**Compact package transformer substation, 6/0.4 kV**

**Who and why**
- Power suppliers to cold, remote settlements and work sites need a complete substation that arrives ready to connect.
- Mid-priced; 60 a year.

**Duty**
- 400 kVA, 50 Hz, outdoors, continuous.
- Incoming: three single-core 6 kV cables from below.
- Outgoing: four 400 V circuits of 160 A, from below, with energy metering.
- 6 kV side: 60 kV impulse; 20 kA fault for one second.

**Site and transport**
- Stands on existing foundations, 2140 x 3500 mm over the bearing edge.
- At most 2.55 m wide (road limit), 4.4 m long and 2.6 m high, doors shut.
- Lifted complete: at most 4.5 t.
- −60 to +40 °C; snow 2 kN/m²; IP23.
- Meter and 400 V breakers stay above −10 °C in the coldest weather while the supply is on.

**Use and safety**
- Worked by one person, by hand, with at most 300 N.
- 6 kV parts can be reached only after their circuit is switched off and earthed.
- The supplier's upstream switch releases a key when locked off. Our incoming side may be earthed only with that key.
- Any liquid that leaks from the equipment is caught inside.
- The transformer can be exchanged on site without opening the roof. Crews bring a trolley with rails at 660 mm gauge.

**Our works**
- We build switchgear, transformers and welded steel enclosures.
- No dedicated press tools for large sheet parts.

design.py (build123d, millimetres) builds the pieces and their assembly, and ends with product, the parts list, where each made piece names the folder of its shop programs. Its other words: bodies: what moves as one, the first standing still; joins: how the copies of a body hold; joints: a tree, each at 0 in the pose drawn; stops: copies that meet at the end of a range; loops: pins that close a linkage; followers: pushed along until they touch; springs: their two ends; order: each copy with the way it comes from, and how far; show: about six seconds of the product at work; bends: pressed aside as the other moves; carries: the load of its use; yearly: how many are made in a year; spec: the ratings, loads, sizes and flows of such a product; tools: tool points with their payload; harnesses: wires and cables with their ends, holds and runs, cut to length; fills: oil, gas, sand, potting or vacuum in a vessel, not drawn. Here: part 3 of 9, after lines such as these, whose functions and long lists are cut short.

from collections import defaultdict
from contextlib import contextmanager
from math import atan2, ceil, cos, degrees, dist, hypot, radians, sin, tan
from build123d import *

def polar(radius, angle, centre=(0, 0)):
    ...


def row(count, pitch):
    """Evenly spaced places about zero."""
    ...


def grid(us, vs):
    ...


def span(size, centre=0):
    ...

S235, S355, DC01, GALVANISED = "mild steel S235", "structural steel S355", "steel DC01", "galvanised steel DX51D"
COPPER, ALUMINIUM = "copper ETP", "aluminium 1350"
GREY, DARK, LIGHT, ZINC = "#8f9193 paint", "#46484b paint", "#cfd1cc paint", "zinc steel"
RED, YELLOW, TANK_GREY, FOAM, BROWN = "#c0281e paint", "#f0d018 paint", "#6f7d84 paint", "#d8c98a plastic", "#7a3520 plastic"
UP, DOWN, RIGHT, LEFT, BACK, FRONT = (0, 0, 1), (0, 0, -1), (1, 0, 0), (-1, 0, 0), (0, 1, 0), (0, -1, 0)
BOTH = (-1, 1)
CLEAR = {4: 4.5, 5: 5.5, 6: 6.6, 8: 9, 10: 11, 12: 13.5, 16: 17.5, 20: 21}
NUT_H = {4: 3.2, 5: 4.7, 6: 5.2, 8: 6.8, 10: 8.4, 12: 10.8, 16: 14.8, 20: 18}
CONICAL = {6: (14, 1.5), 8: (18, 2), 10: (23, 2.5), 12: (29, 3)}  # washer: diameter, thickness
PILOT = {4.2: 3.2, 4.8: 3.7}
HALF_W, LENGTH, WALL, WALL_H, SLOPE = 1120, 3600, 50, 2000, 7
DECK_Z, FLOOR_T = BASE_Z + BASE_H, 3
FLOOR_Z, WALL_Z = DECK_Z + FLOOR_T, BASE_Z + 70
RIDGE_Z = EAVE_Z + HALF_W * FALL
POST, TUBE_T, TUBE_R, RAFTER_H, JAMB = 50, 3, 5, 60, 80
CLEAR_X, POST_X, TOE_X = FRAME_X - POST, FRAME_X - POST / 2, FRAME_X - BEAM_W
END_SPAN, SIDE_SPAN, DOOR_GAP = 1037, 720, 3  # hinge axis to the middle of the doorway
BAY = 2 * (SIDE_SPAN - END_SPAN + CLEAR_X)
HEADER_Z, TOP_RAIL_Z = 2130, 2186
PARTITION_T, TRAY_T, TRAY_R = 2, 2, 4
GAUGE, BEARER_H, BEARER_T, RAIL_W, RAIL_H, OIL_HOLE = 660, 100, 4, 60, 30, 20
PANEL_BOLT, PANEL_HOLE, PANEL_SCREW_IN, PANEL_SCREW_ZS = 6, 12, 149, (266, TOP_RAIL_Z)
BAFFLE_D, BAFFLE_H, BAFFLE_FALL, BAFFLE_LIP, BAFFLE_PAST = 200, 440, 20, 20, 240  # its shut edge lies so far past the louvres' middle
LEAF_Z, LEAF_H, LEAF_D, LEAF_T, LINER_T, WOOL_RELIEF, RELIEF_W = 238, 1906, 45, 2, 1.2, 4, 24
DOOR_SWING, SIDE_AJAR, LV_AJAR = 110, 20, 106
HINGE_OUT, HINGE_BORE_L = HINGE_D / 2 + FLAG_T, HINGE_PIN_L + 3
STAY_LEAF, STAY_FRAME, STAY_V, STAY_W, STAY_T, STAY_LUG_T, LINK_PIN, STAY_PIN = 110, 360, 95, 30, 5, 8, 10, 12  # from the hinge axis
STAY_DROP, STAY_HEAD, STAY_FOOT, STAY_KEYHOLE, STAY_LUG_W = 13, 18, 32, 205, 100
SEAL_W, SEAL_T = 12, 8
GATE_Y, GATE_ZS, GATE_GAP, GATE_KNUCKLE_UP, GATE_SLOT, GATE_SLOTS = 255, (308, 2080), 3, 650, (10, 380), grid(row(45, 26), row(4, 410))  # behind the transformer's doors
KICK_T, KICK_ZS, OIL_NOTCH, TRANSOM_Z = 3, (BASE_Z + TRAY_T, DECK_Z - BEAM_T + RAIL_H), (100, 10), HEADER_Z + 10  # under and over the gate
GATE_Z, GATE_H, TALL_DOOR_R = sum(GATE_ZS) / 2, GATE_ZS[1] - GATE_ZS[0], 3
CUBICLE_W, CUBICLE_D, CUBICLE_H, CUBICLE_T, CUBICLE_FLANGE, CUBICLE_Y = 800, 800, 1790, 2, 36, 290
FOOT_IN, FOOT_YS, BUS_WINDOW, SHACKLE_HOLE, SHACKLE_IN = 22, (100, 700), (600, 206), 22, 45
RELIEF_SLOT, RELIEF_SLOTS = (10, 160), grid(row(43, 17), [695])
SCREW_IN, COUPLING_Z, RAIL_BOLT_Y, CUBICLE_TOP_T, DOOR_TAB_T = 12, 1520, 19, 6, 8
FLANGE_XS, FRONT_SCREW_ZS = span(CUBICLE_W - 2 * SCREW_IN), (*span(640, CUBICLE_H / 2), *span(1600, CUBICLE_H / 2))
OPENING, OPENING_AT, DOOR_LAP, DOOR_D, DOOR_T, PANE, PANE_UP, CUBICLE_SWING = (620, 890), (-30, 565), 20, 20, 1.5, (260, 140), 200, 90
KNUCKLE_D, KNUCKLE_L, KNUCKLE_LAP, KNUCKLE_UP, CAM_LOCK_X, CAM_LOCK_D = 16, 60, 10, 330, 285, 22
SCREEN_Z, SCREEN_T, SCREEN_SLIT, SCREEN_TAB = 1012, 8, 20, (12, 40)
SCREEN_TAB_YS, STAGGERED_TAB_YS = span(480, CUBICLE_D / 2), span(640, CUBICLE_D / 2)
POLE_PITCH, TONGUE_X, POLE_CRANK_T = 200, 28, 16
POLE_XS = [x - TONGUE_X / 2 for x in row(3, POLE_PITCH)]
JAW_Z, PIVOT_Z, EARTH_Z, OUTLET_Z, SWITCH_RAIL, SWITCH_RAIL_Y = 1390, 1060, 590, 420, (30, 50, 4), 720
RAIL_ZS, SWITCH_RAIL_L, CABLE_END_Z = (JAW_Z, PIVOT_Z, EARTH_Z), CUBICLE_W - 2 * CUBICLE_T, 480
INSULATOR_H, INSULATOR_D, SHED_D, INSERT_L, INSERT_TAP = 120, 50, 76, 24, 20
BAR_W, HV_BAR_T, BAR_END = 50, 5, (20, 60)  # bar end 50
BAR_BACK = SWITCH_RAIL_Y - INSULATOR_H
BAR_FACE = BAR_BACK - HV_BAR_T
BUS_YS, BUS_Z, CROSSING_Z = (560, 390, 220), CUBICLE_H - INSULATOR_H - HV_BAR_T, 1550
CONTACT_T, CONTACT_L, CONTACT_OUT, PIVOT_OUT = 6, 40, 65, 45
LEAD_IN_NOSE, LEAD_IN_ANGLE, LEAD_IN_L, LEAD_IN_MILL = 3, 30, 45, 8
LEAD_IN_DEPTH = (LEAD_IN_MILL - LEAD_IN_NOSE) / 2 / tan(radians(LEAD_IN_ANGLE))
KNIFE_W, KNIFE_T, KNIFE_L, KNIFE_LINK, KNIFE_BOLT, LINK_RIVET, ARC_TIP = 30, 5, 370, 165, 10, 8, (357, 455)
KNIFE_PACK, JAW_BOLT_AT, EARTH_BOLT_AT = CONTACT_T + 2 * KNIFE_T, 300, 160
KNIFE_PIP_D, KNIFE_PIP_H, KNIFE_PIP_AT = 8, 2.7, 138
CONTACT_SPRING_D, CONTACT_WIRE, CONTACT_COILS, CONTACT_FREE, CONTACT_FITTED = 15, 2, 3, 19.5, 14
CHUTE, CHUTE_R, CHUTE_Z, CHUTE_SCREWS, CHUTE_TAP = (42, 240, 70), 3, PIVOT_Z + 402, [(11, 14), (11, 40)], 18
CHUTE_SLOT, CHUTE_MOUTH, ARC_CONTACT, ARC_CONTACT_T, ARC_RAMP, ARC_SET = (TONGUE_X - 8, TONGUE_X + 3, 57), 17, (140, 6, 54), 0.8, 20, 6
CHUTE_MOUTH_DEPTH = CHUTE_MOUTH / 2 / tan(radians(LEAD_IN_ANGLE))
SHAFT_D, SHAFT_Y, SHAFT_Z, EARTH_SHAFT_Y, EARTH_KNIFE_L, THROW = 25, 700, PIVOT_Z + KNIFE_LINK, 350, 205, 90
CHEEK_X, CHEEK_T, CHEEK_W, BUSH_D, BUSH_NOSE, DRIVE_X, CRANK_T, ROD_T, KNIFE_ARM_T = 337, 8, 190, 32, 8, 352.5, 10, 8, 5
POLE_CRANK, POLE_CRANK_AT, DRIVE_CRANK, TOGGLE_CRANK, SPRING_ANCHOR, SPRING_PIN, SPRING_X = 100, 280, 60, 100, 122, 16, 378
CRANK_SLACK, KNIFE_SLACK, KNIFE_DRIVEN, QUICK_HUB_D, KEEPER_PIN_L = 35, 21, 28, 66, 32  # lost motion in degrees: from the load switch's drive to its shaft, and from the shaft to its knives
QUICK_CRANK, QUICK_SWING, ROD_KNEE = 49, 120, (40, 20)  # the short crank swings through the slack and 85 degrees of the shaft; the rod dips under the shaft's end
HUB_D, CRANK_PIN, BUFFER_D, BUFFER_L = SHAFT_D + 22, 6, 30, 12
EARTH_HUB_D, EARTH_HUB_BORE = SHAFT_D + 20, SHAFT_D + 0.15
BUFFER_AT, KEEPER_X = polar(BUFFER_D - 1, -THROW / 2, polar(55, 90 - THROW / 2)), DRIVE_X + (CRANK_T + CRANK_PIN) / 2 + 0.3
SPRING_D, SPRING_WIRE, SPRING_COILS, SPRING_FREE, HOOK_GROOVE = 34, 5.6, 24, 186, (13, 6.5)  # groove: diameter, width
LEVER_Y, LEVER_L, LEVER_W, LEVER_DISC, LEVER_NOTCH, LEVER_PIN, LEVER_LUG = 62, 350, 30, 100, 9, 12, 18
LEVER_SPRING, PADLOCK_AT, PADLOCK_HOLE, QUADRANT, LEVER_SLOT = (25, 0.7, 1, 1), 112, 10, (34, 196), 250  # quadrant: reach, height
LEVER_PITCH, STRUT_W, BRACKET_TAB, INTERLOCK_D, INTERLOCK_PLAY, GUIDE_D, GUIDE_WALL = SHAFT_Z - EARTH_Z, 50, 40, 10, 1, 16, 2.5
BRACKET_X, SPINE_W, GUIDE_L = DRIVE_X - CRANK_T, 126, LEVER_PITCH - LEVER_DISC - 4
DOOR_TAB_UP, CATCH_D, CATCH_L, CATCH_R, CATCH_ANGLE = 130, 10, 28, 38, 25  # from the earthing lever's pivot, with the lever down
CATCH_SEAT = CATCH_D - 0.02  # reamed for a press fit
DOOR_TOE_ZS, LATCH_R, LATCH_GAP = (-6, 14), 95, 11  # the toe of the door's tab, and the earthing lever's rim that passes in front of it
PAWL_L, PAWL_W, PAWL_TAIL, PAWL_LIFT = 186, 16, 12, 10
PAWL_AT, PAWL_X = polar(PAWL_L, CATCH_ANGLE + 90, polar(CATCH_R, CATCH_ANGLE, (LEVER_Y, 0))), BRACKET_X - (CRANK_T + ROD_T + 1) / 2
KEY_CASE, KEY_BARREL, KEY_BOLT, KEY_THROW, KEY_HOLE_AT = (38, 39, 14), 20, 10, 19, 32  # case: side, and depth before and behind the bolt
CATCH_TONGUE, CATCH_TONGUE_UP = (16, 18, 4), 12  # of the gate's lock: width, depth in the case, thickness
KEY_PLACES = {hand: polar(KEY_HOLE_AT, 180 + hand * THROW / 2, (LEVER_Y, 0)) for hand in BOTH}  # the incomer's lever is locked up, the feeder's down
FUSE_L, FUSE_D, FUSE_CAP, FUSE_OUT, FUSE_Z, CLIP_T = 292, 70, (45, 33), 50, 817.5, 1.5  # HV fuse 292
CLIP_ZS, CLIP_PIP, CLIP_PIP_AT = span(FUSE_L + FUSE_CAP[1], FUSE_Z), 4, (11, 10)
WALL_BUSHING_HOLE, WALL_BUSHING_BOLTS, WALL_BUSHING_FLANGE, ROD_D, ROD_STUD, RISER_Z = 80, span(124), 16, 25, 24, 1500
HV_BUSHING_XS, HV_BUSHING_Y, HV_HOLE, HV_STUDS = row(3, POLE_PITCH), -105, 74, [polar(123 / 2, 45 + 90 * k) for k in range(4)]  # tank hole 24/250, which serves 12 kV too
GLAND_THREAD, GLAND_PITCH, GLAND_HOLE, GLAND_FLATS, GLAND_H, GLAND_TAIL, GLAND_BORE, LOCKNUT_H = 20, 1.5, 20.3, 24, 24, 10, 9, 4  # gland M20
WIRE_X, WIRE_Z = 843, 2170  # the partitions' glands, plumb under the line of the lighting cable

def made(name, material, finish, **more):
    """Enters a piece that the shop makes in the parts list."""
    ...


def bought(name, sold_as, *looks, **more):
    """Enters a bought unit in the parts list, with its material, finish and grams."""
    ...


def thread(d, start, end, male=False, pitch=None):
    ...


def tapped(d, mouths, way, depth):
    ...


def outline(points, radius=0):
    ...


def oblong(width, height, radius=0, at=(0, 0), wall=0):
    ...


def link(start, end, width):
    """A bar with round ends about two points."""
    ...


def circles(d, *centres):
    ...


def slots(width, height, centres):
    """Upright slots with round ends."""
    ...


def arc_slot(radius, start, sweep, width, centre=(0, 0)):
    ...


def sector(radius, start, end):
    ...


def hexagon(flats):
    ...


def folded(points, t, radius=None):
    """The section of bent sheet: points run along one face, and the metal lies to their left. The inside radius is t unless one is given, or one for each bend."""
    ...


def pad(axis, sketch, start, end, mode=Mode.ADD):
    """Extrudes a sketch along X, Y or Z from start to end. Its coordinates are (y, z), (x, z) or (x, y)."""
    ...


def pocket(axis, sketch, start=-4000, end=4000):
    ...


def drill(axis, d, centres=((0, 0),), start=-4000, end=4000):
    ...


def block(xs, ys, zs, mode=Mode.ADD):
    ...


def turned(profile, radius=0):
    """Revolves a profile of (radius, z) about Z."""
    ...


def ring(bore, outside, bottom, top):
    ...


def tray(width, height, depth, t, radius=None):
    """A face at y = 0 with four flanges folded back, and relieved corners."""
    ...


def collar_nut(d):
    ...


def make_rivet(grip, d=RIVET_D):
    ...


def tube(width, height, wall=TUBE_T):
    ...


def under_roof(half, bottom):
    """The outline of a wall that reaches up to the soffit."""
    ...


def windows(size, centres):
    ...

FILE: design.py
def stay_pivot(swing):
    """Where the stay hangs on the open leaf: along the doorway from the hinge axis, and inward."""
    return polar(hypot(STAY_LEAF, STAY_V), degrees(atan2(STAY_V, STAY_LEAF)) - swing)


@made("Door stay", S235, ZINC)
def make_door_stay():
    """It is hooked on its pin through the keyhole, which the pin cannot reach once the stay is screwed to the leaf."""
    furthest = dist(stay_pivot(DOOR_SWING), (STAY_FRAME, STAY_V))
    with BuildPart() as stay:
        pad("Z", link((0, 0), (furthest + 6, 0), STAY_W), *span(STAY_T))
        pocket("Z", link((STAY_KEYHOLE, 0), (furthest - 0.15, 0), STAY_PIN + 0.3))
        drill("Z", STAY_HEAD + 1, [(STAY_KEYHOLE, 0)])
        drill("Z", LINK_PIN + 0.3)
    return stay.part


@made("Stay lug", S235, GREY, threads=[thread(8, (0, 0, 0), (0, 0, -STAY_LUG_T))])
def make_stay_lug():
    """It goes through the liner, and is welded to both faces of the leaf."""
    right = grid([STAY_LUG_W / 2], [y + HINGE_OUT - STAY_V for y in (LEAF_T, LEAF_D)]) + [(STAY_W / 2, STAY_W / 2)]
    with BuildPart() as lug:
        pad("Z", outline(right + [(-x, y) for x, y in right[::-1]]), -STAY_LUG_T, 0)
        drill("Z", 8)
    return lug.part


@made("Stay pin", S235, GREY)
def make_stay_pin():
    """Its foot is welded under the header; the stay slides on its head."""
    (low, high), head = span(STAY_T + 1, -STAY_DROP), STAY_HEAD / 2
    with BuildPart() as pin:
        turned([(0, low - 5), (head - 1, low - 5), (head, low - 4), (head, low), (STAY_PIN / 2, low), (STAY_PIN / 2, high), (STAY_FOOT / 2, high), (STAY_FOOT / 2, 0), (0, 0)])
    return pin.part


def shoulder_screw(d, shoulder, length, threaded=None):
    tip = -(threaded or d)
    with BuildPart() as screw:
        turned([(0, tip), (d / 2, tip), (d / 2, 0), (shoulder / 2, 0), (shoulder / 2, length), (shoulder / 2 + 3, length), (shoulder / 2 + 3, length + 5.5), (0, length + 5.5)])
        pocket("Z", hexagon(shoulder / 2), length + 2, length + 6)
    return screw.part


@bought("Link screw", "hexagon socket shoulder screw 10 x 6, M8, thread lock", "bolt steel 23MnB4", ZINC, 15, threads=[thread(8, (0, 0, 0), (0, 0, -8), male=True)])
def make_link_screw():
    return shoulder_screw(8, LINK_PIN, STAY_T + 1)


def door_seal(reach):
    """Sponge rubber, stuck on the frame and squeezed from 8 to between 5 and 6 by the leaves."""
    with BuildPart() as seal:
        pad("Y", oblong(2 * (reach - DOOR_GAP), LEAF_H, wall=SEAL_W), WALL - SEAL_T, WALL)
    return seal.part


@bought("End door seal", "self-adhesive soft EPDM foam seal 12 x 8, 7.9 m", "foam", "black rubber", 90)
def make_end_door_seal():
    return door_seal(END_SPAN)


@bought("Side door seal", "self-adhesive soft EPDM foam seal 12 x 8, 6.7 m", "foam", "black rubber", 75)
def make_side_door_seal():
    return door_seal(SIDE_SPAN)


GATE_AXIS_X, GATE_EDGE = BAY / 2 - PARTITION_T - JAMB + KNUCKLE_D, PARTITION_T + GATE_GAP - BAY / 2
GATE_W, GATE_LOCK_IN, GATE_BOLT_Y = GATE_AXIS_X - KNUCKLE_D / 2 - 1 - GATE_EDGE, 4, GATE_Y + DOOR_T + KEY_CASE[1]


@made("Gate post", S235, GREY)
def make_gate_post():
    with BuildPart() as post:
        pad("Z", tube(JAMB, POST), *span(GATE_H))
    return post.part

@made("Transformer gate", DC01, RED)
def make_transformer_gate():
    """The transformer is watched through its slots, 240 from the nearest live bar. Its lock takes the key that the feeder's earthing lever frees."""
    with BuildPart() as gate:
        tray(GATE_W, GATE_H, DOOR_D, DOOR_T, TALL_DOOR_R)
        windows(GATE_SLOT, GATE_SLOTS)
        drill("Y", KEY_BARREL + 2, [(GATE_LOCK_IN + (KEY_CASE[0] - GATE_W) / 2, 0)])
    return gate.part


def kick_plate(width):
    """It stands in the oil tray under the gate, as high as the rails. Spilt oil passes the notches at its foot."""
    with BuildPart() as plate:
        block(span(width), span(KICK_T), KICK_ZS)
        windows((OIL_NOTCH[0], 2 * OIL_NOTCH[1]), grid(span(width / 2), KICK_ZS[:1]))
    return plate.part


OUTER_KICK_XS = ((GAUGE + RAIL_W) / 2 + 1, BAY / 2 - TRAY_T - TRAY_R)


@made("Middle kick plate", S235, GREY)
def make_middle_kick_plate():
    return kick_plate(GAUGE - RAIL_W - 2)


@made("Outer kick plate", S235, GREY)
def make_outer_kick_plate():
    return kick_plate(OUTER_KICK_XS[1] - OUTER_KICK_XS[0])


BAY_SPAN = span(BAY - 2 * PARTITION_T - 0.2)


@made("Gate transom", DC01, LIGHT)
def make_gate_transom():
    """It shuts the gap between the gate and the header, behind the door stays."""
    y = GATE_Y + DOOR_D / 2
    with BuildPart() as transom:
        pad("X", folded([(WALL + POST + 2, TRANSOM_Z), (y, TRANSOM_Z), (y, GATE_ZS[1] + 5)], DOOR_T, TALL_DOOR_R), *BAY_SPAN)
    return transom.part


@made("Louvre baffle", DC01, LIGHT)
def make_louvre_baffle():
    """It stands behind a pair of wall louvres, so that no wire, rain or snow has a straight way to the bars. The air comes in under the lower one, and leaves over the upper."""
    y = WALL + BAFFLE_D
    with BuildPart() as baffle:
        pad("X", folded([(WALL + 3, 0), (y, BAFFLE_FALL), (y, BAFFLE_H), (y - BAFFLE_LIP, BAFFLE_H)], DOOR_T, TALL_DOOR_R), *BAY_SPAN)
    return baffle.part


# ---------------------------------------------------------------- HV cubicles
def partition(wire_side):
    pad("Y", under_roof(POST_X, DECK_Z), 0, PARTITION_T)
    for side in BOTH:
        block((side * CLEAR_X, side * HALF_W), (0, PARTITION_T), (HEADER_Z, RIDGE_Z), Mode.SUBTRACT)
    drill("Y", GLAND_HOLE, [(wire_side * WIRE_X, WIRE_Z)])


@made("HV partition", DC01, LIGHT)
def make_hv_partition():
    with BuildPart() as sheet:
        partition(1)
        xs = [CUBICLE_W / 2 + x for x in POLE_XS]
        drill("Y", WALL_BUSHING_HOLE, grid(xs, [FLOOR_Z + OUTLET_Z]))
        drill("Y", CLEAR[8], grid(xs, [FLOOR_Z + OUTLET_Z + z for z in WALL_BUSHING_BOLTS]))
        drill("Y", CLEAR[10], grid(HV_BUSHING_XS, [RISER_Z]))
        pocket("Y", slots(KEY_BOLT + 1, 2 * KEY_BOLT, [(HALF_W - GATE_BOLT_Y, GATE_Z)]))  # for the gate's bolt
    return sheet.part


def cubicle_side():
    """The crane's shackles go into its upper corners."""
    tray(CUBICLE_D, CUBICLE_H, CUBICLE_FLANGE, CUBICLE_T)
    drill("Z", CLEAR[PANEL_BOLT], [(y - CUBICLE_D / 2, FOOT_IN) for y in FOOT_YS], end=0)
    drill("Y", SHACKLE_HOLE, grid(span(CUBICLE_D - 2 * SHACKLE_IN), [CUBICLE_H / 2 - SHACKLE_IN]))


def hv_cubicle_side():
    """With pilot holes for the top and the front, and slots for the screens, for either hand."""
    cubicle_side()
    windows((SCREEN_TAB[1] + 0.4, SCREEN_T + 0.4), [(y - CUBICLE_D / 2, SCREEN_Z + 0.2 - CUBICLE_H / 2) for y in SCREEN_TAB_YS + STAGGERED_TAB_YS])
    drill("Z", PILOT[4.8], [(y - CUBICLE_D / 2, SCREW_IN) for y in FOOT_YS], start=0)
    drill("X", PILOT[4.8], [(SCREW_IN, z - CUBICLE_H / 2) for z in FRONT_SCREW_ZS])


@made("Cubicle outer side", DC01, LIGHT)
def make_cubicle_outer_side():
    with BuildPart() as side:
        hv_cubicle_side()
        drill("Y", CLEAR[8], grid(span(2 * (SWITCH_RAIL_Y + RAIL_BOLT_Y) - CUBICLE_D), [z - CUBICLE_H / 2 for z in RAIL_ZS]))
    return side.part


@made("Cubicle inner side", DC01, LIGHT)
def make_cubicle_inner_side():
    with BuildPart() as side:
        hv_cubicle_side()
        pocket("Y", oblong(*BUS_WINDOW, 20, (0, BUS_Z - CUBICLE_H / 2)))
        drill("Y", CLEAR[10], [(y - CUBICLE_D / 2, COUPLING_Z - CUBICLE_H / 2) for y in FOOT_YS])
    return side.part


@made("Cubicle top", DC01, LIGHT)
def make_cubicle_top():
    """The busbars hang from it, and pull on it in a short circuit. Arc gas leaves by the slots at its back, away from the operator."""
    with BuildPart() as top:
        block(span(CUBICLE_W), (0, CUBICLE_D), (0, CUBICLE_TOP_T))
        drill("Z", CLEAR[10], zip(POLE_XS, BUS_YS))
        drill("Z", CLEAR[5], grid(FLANGE_XS, FOOT_YS))
        pocket("Z", slots(*RELIEF_SLOT, RELIEF_SLOTS))
    return top.part


def cubicle_front(hand):
    """The door's opening ends under the screen; the load switch is seen through the window."""
    with BuildPart() as front:
        block(span(CUBICLE_W), span(CUBICLE_T), (0, CUBICLE_H + CUBICLE_TOP_T))
        pocket("Y", oblong(*OPENING, 6, OPENING_AT))
        pocket("Y", oblong(*PANE, 15, (OPENING_AT[0], JAW_Z)))
        windows((CRANK_T + 1, BRACKET_TAB + 1), [(BRACKET_X, EARTH_Z + LEVER_PITCH / 2)])
        windows((CRANK_T + 1, QUADRANT[1] + 1), grid([BRACKET_X], (SHAFT_Z, EARTH_Z)))
        windows((CRANK_T + 3, LEVER_SLOT), grid([DRIVE_X], (SHAFT_Z, EARTH_Z)))
        windows((ROD_T + 2, 2 * PAWL_TAIL), [(PAWL_X, EARTH_Z + DOOR_TAB_UP)])
        drill("Y", KEY_BARREL + 2, [(BRACKET_X - (CRANK_T + KEY_CASE[0]) / 2, EARTH_Z + KEY_PLACES[hand][1])])
        drill("Y", CLEAR[5], grid(FLANGE_XS, FRONT_SCREW_ZS))
    return front.part


@made("Cubicle front", DC01, LIGHT)
def make_cubicle_front():
    return cubicle_front(-1)


@made("Feeder cubicle front", DC01, LIGHT)
def make_feeder_cubicle_front():
    return cubicle_front(1)


def screen(inner_tab_ys, neighbour_ys):
    """It roofs all that lies behind the door, which so gives no way to the jaws and busbars; they may be live. Its tabs lie in the two sides."""
    (reach, tab), (inner, outer) = SCREEN_TAB, span(SWITCH_RAIL_L - 0.4)
    with BuildPart() as board:
        block((inner, outer), span(CUBICLE_D - 4 * CUBICLE_T, CUBICLE_D / 2), span(SCREEN_T))
        for x, y in grid([inner], inner_tab_ys) + grid([outer], SCREEN_TAB_YS):
            pad("Z", oblong(2 * (reach + CUBICLE_T), tab, 4, (x, y)), *span(SCREEN_T))
            drill("Z", 8, grid([x], span(tab + 8, y)))  # corner reliefs
        for y in neighbour_ys:
            pocket("Z", oblong(2 * reach, tab + 4, 4, (inner, y)))  # for the next cubicle's tabs
        pocket("Z", link(*grid((-CUBICLE_W, BAR_W - POLE_XS[0]), [BAR_BACK - HV_BAR_T / 2]), SCREEN_SLIT))  # it slides over the bars, and no hand passes
        pocket("Z", oblong(2 * CRANK_T + 8, 2 * SPINE_W + 6, 4, (DRIVE_X - 3.5, 0)))  # for the lever bracket and the interlock's guide
    return board.part


@made("Fuse screen", "GPO-3 laminate", "#a8322a plastic")
def make_fuse_screen():
    return screen(SCREEN_TAB_YS, STAGGERED_TAB_YS)


@made("Cable screen", "GPO-3 laminate", "#a8322a plastic")
def make_cable_screen():
    return screen(STAGGERED_TAB_YS, SCREEN_TAB_YS)


@made("Cubicle door", DC01, LIGHT)
def make_cubicle_door():
    with BuildPart() as door:
        tray(OPENING[0] + 2 * DOOR_LAP, OPENING[1] + 2 * DOOR_LAP, DOOR_D, DOOR_T)
        pocket("Y", oblong(*PANE, 15, (0, PANE_UP)))
        drill("Y", CAM_LOCK_D + 0.3, [(CAM_LOCK_X, 0)])
    return door.part


@bought("Window pane", "toughened glass 290 x 170 x 4", "glass", "clear", 490)
def make_window_pane():
    with BuildPart() as pane:
        pad("Y", oblong(PANE[0] + 30, PANE[1] + 30, 5), 0, 4)
    return pane.part


STOP_HINGE = "weld-on hinge 16 x 120 with 90 degree stop"


@bought("Cubicle hinge", STOP_HINGE, S235, LIGHT, 155)
def make_cubicle_hinge():
    with BuildPart() as hinge:
        pad("Z", circles(KNUCKLE_D), -KNUCKLE_L, -KNUCKLE_LAP)
        block(span(8), (0, DOOR_D), (-KNUCKLE_L, -KNUCKLE_LAP))
        pad("Z", sector(KNUCKLE_D / 2, 135, 360 - CUBICLE_SWING), -KNUCKLE_LAP, KNUCKLE_LAP - 0.1)
        pad("Z", circles(8), -KNUCKLE_LAP, KNUCKLE_L + 0.1)
        pad("Z", circles(12), KNUCKLE_L + 0.1, KNUCKLE_L + 2)
    return hinge.part


@bought("Cubicle hinge wing", STOP_HINGE, S235, LIGHT, 90)
def make_cubicle_hinge_wing():
    with BuildPart() as wing:
        pad("Z", circles(KNUCKLE_D), KNUCKLE_LAP, KNUCKLE_L)
        block((0, KNUCKLE_D / 2 + 1), (0, 12), (KNUCKLE_LAP, KNUCKLE_L))
        pad("Z", sector(KNUCKLE_D / 2, 0, 135), -KNUCKLE_LAP, KNUCKLE_LAP)
        drill("Z", 8.1)
    return wing.part


CAM_LOCK = "quarter-turn cam lock 22, square key, with clamping nut"


@bought("Cam lock body", CAM_LOCK, "zinc", "chrome", 55, threads=[thread(CAM_LOCK_D, (0, 0, 0), (0, -5, 0), male=True, pitch=1)])
def make_cam_lock_body():
    with BuildPart() as body:
        pad("Y", circles(CAM_LOCK_D), -5, DOOR_D + CUBICLE_T)
        pad("Y", hexagon(27), DOOR_T, DOOR_T + 5)
        drill("Y", 12.1)
        drill("Y", 18, end=0)
        pocket("Y", sector(9.2, -20, 20 + THROW), DOOR_D - 3, DOOR_D + CUBICLE_T)
    return body.part


@bought("Cam lock bezel", CAM_LOCK, "zinc", "chrome", 11, threads=[thread(CAM_LOCK_D, (0, 0, 0), (0, -5, 0), pitch=1)])
def make_cam_lock_bezel():
    with BuildPart() as bezel:
        pad("Y", circles(CAM_LOCK_D + 8), -5, 0)
        drill("Y", CAM_LOCK_D)
    return bezel.part


@bought("Cam lock tongue", CAM_LOCK, S235, ZINC, 50)
def make_cam_lock_tongue():
    behind = DOOR_D + CUBICLE_T + 0.1
    with BuildPart() as tongue:
        pad("Y", oblong(8, 8), -8, -2)
        pad("Y", circles(17), -2, 0)
        pad("Y", circles(12), 0, behind)
        pad("Y", sector(9, -20, 20), DOOR_D - 2.5, behind)
        pad("Y", link((0, 0), (34, 0), 18), behind, behind + 3)
    return tongue.part


@made("Door interlock tab", S235, LIGHT)
def make_door_interlock_tab():
    """Its lower toe lies behind the earthing lever's rim, level with the pivot. The upper one holds the pawl back."""
    (low, high), (under, top) = DOOR_TOE_ZS, span(30, DOOR_TAB_UP)
    root, edge = OPENING_AT[0] + OPENING[0] / 2 - 5, BRACKET_X - 2 * CRANK_T
    corners = [(root, low), *grid([DRIVE_X + 7.5], (low, high)), *grid([edge], (high, under)), *grid([PAWL_X + 7], (under, top)), (root, top)]
    with BuildPart() as tab:
        pad("Y", outline(corners, 3), *span(DOOR_TAB_T))
    return tab.part


@made("Switch rail", S235, LIGHT, threads=[hole for side in BOTH for hole in tapped(8, [(side * SWITCH_RAIL_L / 2, RAIL_BOLT_Y, 0)], (-side, 0, 0), SWITCH_RAIL[2])])
def make_switch_rail():
    depth, height, t = SWITCH_RAIL
    with BuildPart() as rail:
        tray(SWITCH_RAIL_L, height, depth, t)
        drill("Y", CLEAR[10], grid(POLE_XS, [0]))
        drill("X", 8, [(RAIL_BOLT_Y, 0)])
    return rail.part


def cheek_holes():
    """The bush, the spring's anchor, and the slot whose ends stop the spring pin."""
    drill("X", BUSH_D)
    drill("X", SPRING_PIN + 0.2, [(0, -SPRING_ANCHOR)])
    play = degrees(0.5 / TOGGLE_CRANK)
    pocket("X", arc_slot(TOGGLE_CRANK, 90 - THROW / 2 + play, THROW - 2 * play, SPRING_PIN + 1))


@made("Switch cheek", S235, LIGHT, threads=tapped(8, [(-CHEEK_T / 2, *BUFFER_AT)], RIGHT, CHEEK_T))
def make_switch_cheek():
    with BuildPart() as cheek:
        pad("X", oblong(CHEEK_W, JAW_Z - PIVOT_Z - SWITCH_RAIL[1], 6), *span(CHEEK_T))
        cheek_holes()
        drill("X", 8, [BUFFER_AT])
    return cheek.part


@made("Earthing cheek", S235, LIGHT)
def make_earthing_cheek():
    reach, half = SWITCH_RAIL_Y - EARTH_SHAFT_Y, CHEEK_W / 2
    with BuildPart() as cheek:
        pad("X", outline([(-half, -138), (half, -138), (reach, -40), (reach, 40), (half, 82), (-half, 82)], 6), *span(CHEEK_T))
        cheek_holes()
    return cheek.part


@bought("Switch buffer", "polyurethane stop buffer 30 x 12 on a steel stud M8", "rubber PU", "black rubber", 25, threads=[thread(8, (0, 0, 0), (0, 0, -10), male=True)])
def make_switch_buffer():  # the toggle crank lands on it when the spring throws the switch open
    with BuildPart() as buffer:
        pad("Z", circles(BUFFER_D), 0, BUFFER_L)
        fillet(buffer.edges().sort_by(Axis.Z)[-1], 2)
        pad("Z", circles(8), -10, 0)
    return buffer.part


@made("Shaft bush", "bronze CuSn12", "bronze")
def make_shaft_bush():
    with BuildPart() as bush:
        pad("Z", circles(BUSH_D + 0.07), -CHEEK_T - BUSH_NOSE, 0)
        chamfer(bush.edges().sort_by(Axis.Z)[0], 0.5)
        pad("Z", circles(40), 0, DRIVE_X - CRANK_T / 2 - CHEEK_X - CHEEK_T - 0.3)
        drill("Z", SHAFT_D + 0.2)
    return bush.part


def pinned_shaft(pole_xs=()):
    with BuildPart() as shaft:
        pad("X", circles(SHAFT_D), -DRIVE_X - CRANK_T / 2 - 1.5, DRIVE_X + CRANK_T + CRANK_PIN)
        drill("Z", CRANK_PIN, grid(span(2 * DRIVE_X), [0]))
        if pole_xs:
            drill("Y", CRANK_PIN, grid([*pole_xs, KEEPER_X], [0]))  # near the neutral plane when the opening knives land
    return shaft.part


@made("Switch shaft", S355, ZINC)
def make_switch_shaft():
    return pinned_shaft(row(3, POLE_PITCH))


@made("Earthing shaft", S355, ZINC)
def make_earthing_shaft():
    return pinned_shaft()


@bought("Crank pin", "slotted spring pin ISO 8752 6 x 45", "spring steel", ZINC, 6)
def make_crank_pin():
    return ring(CRANK_PIN - 2.4, CRANK_PIN, *span(HUB_D - 2))


@bought("Keeper pin", "slotted spring pin ISO 8752 6 x 32", "spring steel", ZINC, 4)
def make_keeper_pin():
    return ring(CRANK_PIN - 2.4, CRANK_PIN, *span(KEEPER_PIN_L))


def crank(throw, hole, angle=0, t=CRANK_T):
    """Points along +y, or at an angle to it. Its cross pin lies along z."""
    with BuildPart() as arm:
        pad("X", circles(HUB_D), *span(t))
        pad("X", link((0, 0), polar(throw, angle), 30), *span(t))
        fillet(arm.edges().filter_by(Axis.X).filter_by(lambda edge: edge.is_interior), 5)
        drill("X", SHAFT_D + 0.2)
        drill("X", hole, [polar(throw, angle)])
        drill("Z", CRANK_PIN)
    return arm.part


def crank_thread(y, z=0):
    return tapped(8, [(-CRANK_T / 2, y, z)], RIGHT, CRANK_T)


POLE_CRANK_TURN = POLE_CRANK_AT - THROW / 2


@made("Pole crank", "G10 laminate", "#b7a23c plastic", threads=tapped(8, [(-POLE_CRANK_T / 2, *polar(POLE_CRANK, POLE_CRANK_TURN))], RIGHT, POLE_CRANK_T))
def make_pole_crank():
    """It insulates, so that earthed steel stays 110 from the knives and bars through the whole stroke."""
    return crank(POLE_CRANK, 8, POLE_CRANK_TURN, POLE_CRANK_T)


@bought("Pole pin", "hexagon socket shoulder screw 10 x 12, M8 x 13, thread lock", "stainless steel 304", "stainless", 20, threads=[thread(8, (0, 0, 0), (0, 0, -13), male=True)])
def make_pole_pin():
    return shoulder_screw(8, LINK_PIN, 12, 13)


@made("Drive crank", S235, ZINC, threads=crank_thread(DRIVE_CRANK))
def make_drive_crank():
    return crank(DRIVE_CRANK, 8)


@made("Quick crank", S235, ZINC, threads=crank_thread(QUICK_CRANK))
def make_quick_crank():
    """It is loose on the shaft, and drives it by the cross pin. From dead centre on, the pin flies ahead through its two windows.
    The hand follows it up, and with no help from the spring would still press the knives home, or draw them 27 degrees open."""
    with BuildSketch() as window:
        add(sector((HUB_D - 2) / 2, *span(CRANK_SLACK, 90)))
        offset(amount=CRANK_PIN / 2 + 0.1)
    with BuildPart() as arm:
        pad("X", circles(QUICK_HUB_D), *span(CRANK_T))
        pad("X", link((0, 0), (QUICK_CRANK, 0), 30), *span(CRANK_T))
        drill("X", SHAFT_D + 0.2)
        for turn in (0, 180):
            pocket("X", Rot(0, 0, turn) * window.sketch)
        drill("X", 8, [(QUICK_CRANK, 0)])
    return arm.part


@made("Toggle crank", S235, ZINC)
def make_toggle_crank():
    return crank(TOGGLE_CRANK, SPRING_PIN + 0.2)


@made("Toggle pin", S235, ZINC)
def make_toggle_pin():
    with BuildPart() as pin:
        pad("X", circles(SPRING_PIN), CHEEK_X - SPRING_X, SPRING_D / 2)
        pocket("X", circles(SPRING_PIN + 1) - circles(HOOK_GROOVE[0]), *span(HOOK_GROOVE[1]))
    return pin.part


TOGGLE_AT = polar(TOGGLE_CRANK, 90 - THROW / 2)
HOOK_OUT = (HOOK_GROOVE[0] + SPRING_WIRE) / 2
SPRING_L = dist(TOGGLE_AT, (0, -SPRING_ANCHOR)) + 2 * HOOK_OUT


@made("Toggle spring", "spring steel", "blackened steel")
def make_toggle_spring():  # hooked on both pins; it pulls the shaft past dead centre to either stop, and holds it there with 29 N m
    with BuildPart() as spring:
        pad("Z", circles(SPRING_D), 0, SPRING_L)
        drill("Z", SPRING_D - 2 * SPRING_WIRE)
        drill("Y", SPRING_PIN, grid([0], (HOOK_OUT, SPRING_L - HOOK_OUT)))  # the eyes of its hooks
    return spring.part


def hand_lever():
    """The grip points along -y. The notch in its disc takes the interlock bar, and a padlock holds it to its quadrant at either end."""
    pad("X", circles(LEVER_DISC), *span(CRANK_T))
    pad("X", link((0, 0), (-LEVER_L, 0), LEVER_W), *span(CRANK_T))
    pad("X", link((0, 0), (0, DRIVE_CRANK), LEVER_W), *span(CRANK_T))
    notch = 180 + THROW / 2
    root = polar(LEVER_DISC / 2 - LEVER_NOTCH, notch)
    pocket("X", outline([root, polar(16, notch - 45, root), polar(16, notch + 45, root)]))
    drill("X", LEVER_PIN + 0.2)
    drill("X", 8, [(0, DRIVE_CRANK)])
    drill("X", PADLOCK_HOLE + 0.5, [(-PADLOCK_AT, 0)])


@made("Switch lever", S235, "black paint", threads=crank_thread(0, DRIVE_CRANK))
def make_switch_lever():
    """Its two lugs stop against the interlock's guide."""
    with BuildPart() as lever:
        for side in BOTH:
            pad("X", Rot(0, 0, side * THROW / 2) * oblong(LEVER_LUG, 2 * LEVER_LUG, 3, (side * (GUIDE_D + LEVER_LUG) / 2, -LEVER_DISC / 2)), *span(CRANK_T))
        hand_lever()
    return lever.part


@made("Earthing lever", S235, RED, threads=crank_thread(0, DRIVE_CRANK))
def make_earthing_lever():
    """Its rim is concentric with the pivot, so a pull on the door cannot turn it. It frees the door at 87 degrees, with the knives in their contacts."""
    outer = LATCH_R + LEVER_W
    with BuildSketch() as rim:
        Circle(outer)
        Circle(LATCH_R, mode=Mode.SUBTRACT)
        add(oblong(LATCH_R, LEVER_W, at=(LATCH_R / 2, -LATCH_GAP - LEVER_W / 2)))  # spoke
        with Locations((LATCH_GAP, -LATCH_GAP - LEVER_W)):
            Rectangle(2 * outer, 2 * outer, align=Align.MIN, mode=Mode.INTERSECT)
    with BuildSketch() as way:
        add(sector(LATCH_R, *span(THROW / 2, 180)))
        Circle(LEVER_DISC / 2, mode=Mode.SUBTRACT)
    with BuildPart() as lever:
        pad("X", Rot(0, 0, 180 - THROW / 2) * rim.sketch, *span(CRANK_T))
        hand_lever()
        pocket("X", way.sketch)  # the toe passes between disc and rim
        drill("X", KEY_BOLT + 1, [(-KEY_HOLE_AT, 0)])
        drill("X", CATCH_SEAT, [polar(CATCH_R, THROW / 2 - CATCH_ANGLE)])
    return lever.part


@bought("Catch pin", f"ISO2338 {CATCH_D}x{CATCH_L}")
def make_catch_pin():
    with BuildPart() as pin:
        pad("Z", circles(CATCH_D), 0, CATCH_L)
    return pin.part


@made("Door pawl", S235, ZINC)
def make_door_pawl():
    """The shut door holds it back by its tail. When the door opens it falls over the catch pin, and the earthing lever cannot be raised."""
    near, hook, tail_z = (CATCH_D + 0.2) / 2, PAWL_L + CATCH_D / 2 + 1, DOOR_TAB_UP - PAWL_AT[1]
    knee, boss, lean = PAWL_L - 2 * PAWL_W, LINK_PIN + 2, CATCH_ANGLE + PAWL_LIFT
    shank = [(0, -boss), (knee, near), (hook, near), (hook, -near - 2), (hook + PAWL_W, -near - 2), (hook + PAWL_W, near + PAWL_W), (knee, near + PAWL_W), (0, boss)]
    tip, root = PAWL_TAIL / 2 - CUBICLE_T - DOOR_D - PAWL_AT[0], -tail_z * tan(radians(lean))
    with BuildPart() as pawl:
        pad("X", Rot(0, 0, lean - 90) * outline(shank), *span(ROD_T))
        pad("X", circles(2 * boss + 2), *span(ROD_T))
        pad("X", link((tip, tail_z), (root, tail_z), PAWL_TAIL), *span(ROD_T))
        drill("X", LINK_PIN + 0.3)
    return pawl.part


KEY_LOCK = "weld-on trapped-key bolt interlock, bolt 10, 19 throw, with detent; the key comes out only with the bolt thrown"


@bought("Key lock", KEY_LOCK, S235, ZINC, 450)
def make_key_lock():
    side, front, back = KEY_CASE
    with BuildPart() as case:
        block((-side, 0), (-front, back), span(side))
        pad("Y", circles(KEY_BARREL, (-side / 2, 0)), -front - 6, -front)
        pocket("Y", oblong(3, 10, at=(-side / 2, 0)), end=-front + 16)
        drill("X", KEY_BOLT + 0.1, start=3 - side)
        drill("X", KEY_BOLT + 4.2, start=3 - side, end=6 - side + KEY_THROW)
    return case.part


@bought("Key lock bolt", KEY_LOCK, "stainless steel 304", "stainless", 25)
def make_key_lock_bolt():
    tail = 3 - KEY_CASE[0]
    with BuildPart() as bolt:
        pad("X", circles(KEY_BOLT), tail, 2 * CRANK_T - KEY_THROW)
        chamfer(bolt.edges().sort_by(Axis.X)[-1], 1)
        pad("X", circles(KEY_BOLT + 4), tail, tail + 3)
    return bolt.part


GATE_LOCK = "weld-on trapped-key access interlock for doors, bolt 10, 19 throw, with detent; the bolt is blocked and the key trapped until the tongue of its catch is home"


def catch_tongue(play=0):
    width, _, t = CATCH_TONGUE
    return oblong(width + 2 * play, t + 2 * play, at=(-KEY_CASE[0] / 2, CATCH_TONGUE_UP))


@bought("Gate lock", GATE_LOCK, S235, ZINC, 450)
def make_gate_lock():
    with BuildPart() as case:
        add(make_key_lock())
        pocket("Y", catch_tongue(2), start=KEY_CASE[2] - CATCH_TONGUE[1] - 2)
    return case.part


@bought("Gate lock bolt", GATE_LOCK, "stainless steel 304", "stainless", 25)
def make_gate_lock_bolt():
    return make_key_lock_bolt()


@bought("Gate lock catch", "weld-on catch with coded tongue 16 x 4, for a trapped-key access interlock", S235, ZINC, 110)
def make_gate_lock_catch():
    """It stands on the partition, and the gate shuts against it."""
    side, _, back = KEY_CASE
    face, foot = back + 0.5, GATE_LOCK_IN + GATE_GAP
    with BuildPart() as catch:
        block((-side, foot), (face, face + 6), span(side))
        block((foot - 6, foot), (face, face + side), span(side))
        pad("Y", catch_tongue(), back - CATCH_TONGUE[1], face)
    return catch.part


PAWL_HOLE = (PAWL_AT[0], PAWL_AT[1] - LEVER_PITCH / 2)


@made("Lever bracket", S235, LIGHT, threads=tapped(10, [(-CRANK_T / 2, LEVER_Y, z) for z in span(LEVER_PITCH)], RIGHT, CRANK_T) + crank_thread(*PAWL_HOLE))
def make_lever_bracket():
    """It carries both levers, and its struts take the rods' thrust back to the cheeks. Its tab and its two quadrants stand in slots of the front."""
    (low, high), pivots = span(LEVER_PITCH + 2 * STRUT_W), grid([LEVER_Y], span(LEVER_PITCH))
    short, long = [y - CHEEK_W / 2 for y in (EARTH_SHAFT_Y, SHAFT_Y)]
    seat = 2 * ((GUIDE_D / 2) ** 2 - (DRIVE_X - BRACKET_X - CRANK_T / 2) ** 2) ** 0.5
    with BuildPart() as bracket:
        pad("X", outline([(0, low), (short, low), (short, low + STRUT_W), (SPINE_W, low + STRUT_W), (SPINE_W, high - STRUT_W), (long, high - STRUT_W), (long, high), (0, high)]), *span(CRANK_T))
        fillet(bracket.edges().filter_by(Axis.X).filter_by_position(Axis.Y, SPINE_W - 1, SPINE_W + 1), STRUT_W)
        block(span(CRANK_T), (-2 * CUBICLE_T, 0), span(BRACKET_TAB))
        for _, z in pivots:
            pad("X", oblong(SPINE_W + QUADRANT[0], QUADRANT[1], 6, ((SPINE_W - QUADRANT[0]) / 2, z)), *span(CRANK_T))
        pocket("X", oblong(seat, GUIDE_L + 2 * (LEVER_NOTCH + 2), at=(LEVER_Y, 0)))  # the interlock's guide lies on the edges of this slot
        pocket("X", oblong(30, DOOR_TOE_ZS[1] - DOOR_TOE_ZS[0] + 8, 3, (-QUADRANT[0], pivots[0][1] + sum(DOOR_TOE_ZS) / 2)))  # for the door's toe
        pocket("X", arc_slot(CATCH_R, CATCH_ANGLE - THROW, THROW, CATCH_D + 3, pivots[0]))
        drill("X", 10, pivots)
        drill("X", 8, [PAWL_HOLE])
        drill("X", PADLOCK_HOLE + 0.5, [polar(PADLOCK_AT, angle, pivot) for pivot in pivots for angle in span(THROW, 180)])
        drill("X", KEY_BOLT + 1, [(y, z - LEVER_PITCH / 2) for y, z in KEY_PLACES.values()])
    return bracket.part


@bought("Lever screw", "hexagon socket shoulder screw 12 x 11, M10, thread lock", "bolt steel 23MnB4", ZINC, 26, threads=[thread(10, (0, 0, 0), (0, 0, -10), male=True)])
def make_lever_screw():
    return shoulder_screw(10, LEVER_PIN, CRANK_T + 1)


@bought("Rod screw", "hexagon socket shoulder screw 10 x 9, M8, thread lock", "bolt steel 23MnB4", ZINC, 17, threads=[thread(8, (0, 0, 0), (0, 0, -8), male=True)])
def make_rod_screw():
    return shoulder_screw(8, LINK_PIN, ROD_T + 1)


def coupler(length, *knees):
    path = [(0, 0), *[(length - back, -dip) for back, dip in knees], (length, 0)]
    with BuildPart() as rod:
        for start, end in zip(path, path[1:]):
            pad("X", link(start, end, 30), *span(ROD_T))
        drill("X", LINK_PIN + 0.2, [(0, 0), (length, 0)])
    return rod.part


@made("Switch rod", S235, ZINC)
def make_switch_rod():
    return coupler(dist(polar(DRIVE_CRANK, 90 - THROW / 2, (LEVER_Y, 0)), polar(QUICK_CRANK, QUICK_SWING / 2 - 90, (SHAFT_Y, 0))), ROD_KNEE)


@made("Earthing rod", S235, ZINC)
def make_earthing_rod():
    return coupler(EARTH_SHAFT_Y - LEVER_Y)

@made("Knife arm", "G10 laminate", "#b7a23c plastic")
def make_knife_arm():
    """The pole crank's pin crosses its window while the spring is charged. The arcing tips part 15 degrees of the shaft past dead centre, and meet 12 past it."""
    shaft = (SHAFT_Y - BAR_FACE + PIVOT_OUT, KNIFE_LINK)
    y, z = polar(POLE_CRANK, POLE_CRANK_AT, shaft)
    shut, near, far, half = degrees(atan2(z, y)), hypot(*shaft) - POLE_CRANK, hypot(y, z) + 4, KNIFE_W / 2
    corners = [polar(near, shut), polar(far, shut), polar(far, shut + KNIFE_SLACK), polar(near, shut + KNIFE_SLACK)]
    with BuildSketch() as window:
        add(outline(corners))
        offset(amount=CATCH_D / 2 + 0.1)
    with BuildSketch() as rim:
        add(window.sketch)
        offset(amount=CATCH_D)
    with BuildPart() as arm:
        foot, top = KNIFE_LINK - half, JAW_BOLT_AT + KNIFE_BOLT / 2
        pad("X", outline([(-half, foot), corners[0], corners[2], (half, top), (-half, top)], 3), *span(KNIFE_ARM_T))
        pad("X", rim.sketch, *span(KNIFE_ARM_T))
        fillet(arm.edges().filter_by(Axis.X).filter_by(lambda edge: edge.is_interior), 20)
        pocket("X", window.sketch)
        pocket("X", link((0, JAW_BOLT_AT), (0, KNIFE_L), KNIFE_BOLT + 0.2))
        drill("X", LINK_RIVET + 0.1, [(0, KNIFE_LINK)])
    return arm.part


INTERLOCK_FOOT = LEVER_DISC / 2 - LEVER_NOTCH + INTERLOCK_D / 2 * (2 ** 0.5 - 1)


@made("Interlock bar", S235, ZINC)
def make_interlock_bar():  # one lever can turn only while the other's notch takes the bar
    length = round(LEVER_PITCH - LEVER_DISC / 2 - INTERLOCK_FOOT - INTERLOCK_PLAY)
    with BuildPart() as bar:
        with BuildSketch(Plane.XZ):
            add(link((0, INTERLOCK_D / 2), (0, length - INTERLOCK_D / 2), INTERLOCK_D))
            split(bisect_by=Plane.YZ)
        revolve(axis=Axis.Z)
    return bar.part


@made("Interlock guide", S235, LIGHT)
def make_interlock_guide():
    return ring(GUIDE_D - 2 * GUIDE_WALL, GUIDE_D, *span(GUIDE_L))


def shed(z, core, rim):
    return [(core / 2, z - 8), (rim / 2, z - 3), (rim / 2, z + 3), (core / 2, z + 8)]


def ribbed_post(height, core, rim, sheds):
    with BuildPart() as body:
        turned([(0, 0), (core / 2, 0), *[p for z in row(sheds, 24) for p in shed(height / 2 + z, core, rim)], (core / 2, height), (0, height)])
        fillet(body.edges().filter_by(GeomType.CIRCLE), 2)
    return body.part


@bought("Insulator insert", "closed hexagon insert DIN 16903 M10 x 24, for casting in", "brass C360", "brass", 30, threads=tapped(10, [(0, 0, 0)], UP, INSERT_TAP))
def make_insulator_insert(bored=True):
    with BuildPart() as insert:
        pad("Z", hexagon(17), 0, INSERT_L)
        pocket("Z", circles(21) - circles(14), *span(6, INSERT_L / 2))
        if bored:
            drill("Z", 10, end=INSERT_TAP)
    return insert.part


INSERT_PLACES = [Location(), Pos(0, 0, INSULATOR_H) * Rot(180, 0, 0)]


@made("Post insulator", "cast epoxy", BROWN)
def make_post_insulator():
    with BuildPart() as insulator:
        add(ribbed_post(INSULATOR_H, INSULATOR_D, SHED_D, 4))
        add([place * make_insulator_insert(bored=False) for place in INSERT_PLACES], mode=Mode.SUBTRACT)
    return insulator.part


@made("Contact angle", COPPER, "copper")
def make_contact_angle():
    """Its tongue is bevelled where the twin knives run on: at the tip for the load switch, underneath for the earthing switch."""
    side = TONGUE_X + CONTACT_T / 2
    with BuildPart() as contact:
        pad("Z", folded([(side, -CONTACT_OUT), (side, 0), (-20, 0)], CONTACT_T), *span(CONTACT_L))
        for x in span(LEAD_IN_MILL, TONGUE_X):
            mouth = span(LEAD_IN_MILL - LEAD_IN_NOSE, x)
            for axis, edge, reach in (("Z", -CONTACT_OUT, span(CONTACT_L)), ("Y", -CONTACT_L / 2, (-CONTACT_OUT, LEAD_IN_L - CONTACT_OUT))):
                pocket(axis, outline([*grid(mouth, [edge]), (x, edge + LEAD_IN_DEPTH)]), *reach)
            with Locations((x, LEAD_IN_L - CONTACT_OUT, -CONTACT_L / 2)):
                Cone(mouth[1] - x, 0, LEAD_IN_DEPTH, align=(Align.CENTER, Align.CENTER, Align.MIN), mode=Mode.SUBTRACT)
        drill("Y", CLEAR[10])
        drill("X", KNIFE_BOLT + 0.2, [(-PIVOT_OUT, 0)])
    return contact.part


@made("Switch knife", COPPER, "copper")
def make_switch_knife():
    with BuildPart() as knife:
        pad("X", link((0, 0), (0, KNIFE_L), KNIFE_W), *span(KNIFE_T))
        drill("X", KNIFE_BOLT + 0.1, grid([0], (0, JAW_BOLT_AT)))
        drill("X", LINK_RIVET + 0.1, [(0, KNIFE_LINK)])
    return knife.part


@bought("Knife bolt", "hexagon socket shoulder screw 10 x 30, M8 x 12", "stainless steel 304", "stainless", 31, threads=[thread(8, (0, 0, 0), (0, 0, -12), male=True)])
def make_knife_bolt():  # its shoulder sets the height of the contact spring
    return shoulder_screw(8, KNIFE_BOLT, KNIFE_PACK + CONTACT_FITTED, 12)


@bought("Knife nut", "all-metal lock nut with flange DIN 6927 M8", "bolt steel 23MnB4", ZINC, 8, threads=tapped(8, [(0, 0, 0)], UP, CONICAL[8][1] + NUT_H[8]))
def make_knife_nut():
    return collar_nut(8)


@bought("Link rivet", f"RIVET {LINK_RIVET}x{KNIFE_PACK + 0.2:g}")
def make_link_rivet():
    return make_rivet(KNIFE_PACK + 0.2, LINK_RIVET)


def disc_springs(bolt, across, t, count, height):
    """In series and as fitted, with the last one's narrow end on top."""
    inner, outer, pitch = bolt / 2 + 0.1, across / 2, height / count
    with BuildPart() as pack:
        for k in range(count):
            low, high = (inner, outer) if k % 2 else (outer, inner)
            lap = (high - low) / 10
            turned([(low, k * pitch), (low + lap, k * pitch), (high, (k + 1) * pitch - t), (high, (k + 1) * pitch), (high - lap, (k + 1) * pitch), (low, k * pitch + t)])
    return pack.part


@made("Contact spring", "spring steel", "blackened steel")
def make_contact_spring():
    """Squeezed by 5.5 at 25 N/mm, it presses the twin knives on their contact with 135 N; tolerances and wear change that by a sixth at most. The contacts run in arctic contact grease."""
    return ring(CONTACT_SPRING_D - 2 * CONTACT_WIRE, CONTACT_SPRING_D, 0, CONTACT_FITTED)


@bought("Lever spring", "disc spring DIN 2093 C 25 x 12.2 x 0.7, free height 1.6", "spring steel", "blackened steel", 2)
def make_lever_spring():
    """It presses the switch lever on its quadrant with 550 N, so that the lever stays where it is put."""
    return disc_springs(LEVER_PIN, *LEVER_SPRING)


@made("Arcing tip", COPPER, "copper")
def make_arcing_tip():  # thinner than the jaw, it keeps the open knives apart
    with BuildPart() as tip:
        pad("X", link((0, ARC_TIP[0] + 10), (0, ARC_TIP[1] - 10), 20), -CONTACT_T / 2, KNIFE_T - CONTACT_T / 2)
    return tip.part


@made("Arcing contact", "phosphor bronze", "bronze", flexible=True)
def make_arcing_contact():
    """A leaf whose ramp is sprung against the chute's wall, drawn 0.3 into the arcing tip. It still touches when the knives have left the jaw."""
    length, bottom, top = ARC_CONTACT
    side = TONGUE_X - CONTACT_T / 2 + 0.3
    with BuildPart() as leaf:
        pad("Z", folded([(CHUTE_SLOT[0] + ARC_CONTACT_T, -length), (side, ARC_RAMP - length), (side, 0), (2, 0)], ARC_CONTACT_T, 2), bottom, top)
        drill("Y", CLEAR[6], CHUTE_SCREWS)
    return leaf.part


@made("Arc chute", "acrylic", "#e6e0cf plastic", threads=tapped(6, [(x, 0, z) for x, z in CHUTE_SCREWS], FRONT, CHUTE_TAP))
def make_arc_chute():
    """The arc is drawn out in the last 100 of its slot, whose walls give off the gas that quenches it."""
    width, depth, height = CHUTE
    middle = sum(CHUTE_SLOT[:2]) / 2
    with BuildPart() as chute:
        pad("Y", oblong(width, height, CHUTE_R, (width / 2, height / 2)), -depth, 0)
        block(CHUTE_SLOT[:2], (-depth, 0), (0, CHUTE_SLOT[2]), Mode.SUBTRACT)
        pocket("Y", outline([*grid(span(CHUTE_MOUTH, middle), [0]), (middle, CHUTE_MOUTH_DEPTH)]))
        drill("Y", 6, CHUTE_SCREWS, start=-CHUTE_TAP)
    return chute.part


@made("Earthing knife", COPPER, "copper")
def make_earthing_knife():
    """The embossed pips of a pair meet when it leaves the contact, and keep its mouth open against the spring."""
    with BuildPart() as knife:
        pad("X", circles(EARTH_HUB_D), *span(KNIFE_T))
        pad("X", link((0, 0), (0, -EARTH_KNIFE_L), KNIFE_W), *span(KNIFE_T))
        for x, mode in zip(span(KNIFE_T), (Mode.SUBTRACT, Mode.ADD)):
            with Locations(Pos(x, 0, -KNIFE_PIP_AT) * Rot(0, 90, 0)):
                Cone(KNIFE_PIP_D / 2 + KNIFE_PIP_H, KNIFE_PIP_D / 2, KNIFE_PIP_H, align=(Align.CENTER, Align.CENTER, Align.MIN), mode=mode)
        drill("X", EARTH_HUB_BORE)
        drill("X", KNIFE_BOLT + 0.1, [(0, -EARTH_BOLT_AT)])
    return knife.part


def flat_bar(bottom, top, holes, width=BAR_W, t=HV_BAR_T):
    """Upright, with its back at y = 0; holes are (diameter, z)."""
    with BuildPart() as bar:
        block(span(width), (-t, 0), (bottom, top))
        for d, z in holes:
            drill("Y", d, [(0, z)])
    return bar.part


@made("Cable terminal bar", ALUMINIUM, "aluminium")
def make_cable_terminal_bar():
    end = CABLE_END_Z - PIVOT_Z
    return flat_bar(end, BAR_W / 2, [(CLEAR[10], 0), (CLEAR[10], EARTH_Z - PIVOT_Z)] + [(CLEAR[12], end + z) for z in BAR_END])


def fuse_bar(bottom, top, holes, clip_z, way):
    with BuildPart() as bar:
        add(flat_bar(bottom, top, [(CLEAR[10], 0), (CLEAR[8], clip_z), *holes]))
        drill("Y", CLIP_PIP + 0.2, [(way * CLIP_PIP_AT[0], clip_z + way * CLIP_PIP_AT[1])])
    return bar.part


@made("Upper fuse bar", ALUMINIUM, "aluminium")
def make_upper_fuse_bar():
    return fuse_bar(CLIP_ZS[1] - PIVOT_Z - 20, BAR_W / 2, [], CLIP_ZS[1] - PIVOT_Z, -1)


@made("Lower fuse bar", ALUMINIUM, "aluminium")
def make_lower_fuse_bar():
    return fuse_bar(OUTLET_Z - EARTH_Z - BAR_W / 2, CLIP_ZS[0] - EARTH_Z + 20, [(CLEAR[12], OUTLET_Z - EARTH_Z)], CLIP_ZS[0] - EARTH_Z, 1)


@made("HV busbar", ALUMINIUM, "aluminium")
def make_hv_busbar():
    return flat_bar(*span(CUBICLE_W + BAR_W), [(CLEAR[10], z) for z in span(CUBICLE_W)])


def dropper(phase):
    """From the jaw up to its busbar, passing under those behind it."""
    y, top, crossing = BUS_YS[phase] - BAR_BACK, BUS_Z - JAW_Z, CROSSING_Z - JAW_Z
    rise = BUS_YS[phase] - BUS_YS[0]
    with BuildPart() as bar:
        pad("X", folded([(0, -BAR_W / 2)] + [(0, crossing), (rise, crossing)] * bool(phase) + [(rise, top), (y - BAR_W / 2, top)], HV_BAR_T, 8), *span(BAR_W))
        drill("Y", CLEAR[10])
        drill("Y", CLEAR[6], [(x, CHUTE_Z - JAW_Z + z) for x, z in CHUTE_SCREWS])
        drill("Z", CLEAR[10], [(0, y)])
    return bar.part


@made("Rear dropper bar", ALUMINIUM, "aluminium")
def make_rear_dropper_bar():
    return dropper(0)


@made("Middle dropper bar", ALUMINIUM, "aluminium")
def make_middle_dropper_bar():
    return dropper(1)


@made("Front dropper bar", ALUMINIUM, "aluminium")
def make_front_dropper_bar():
    return dropper(2)


CLIP_THREAD = tapped(8, [(0, FUSE_OUT, 0)], FRONT, CLIP_T + NUT_H[8])
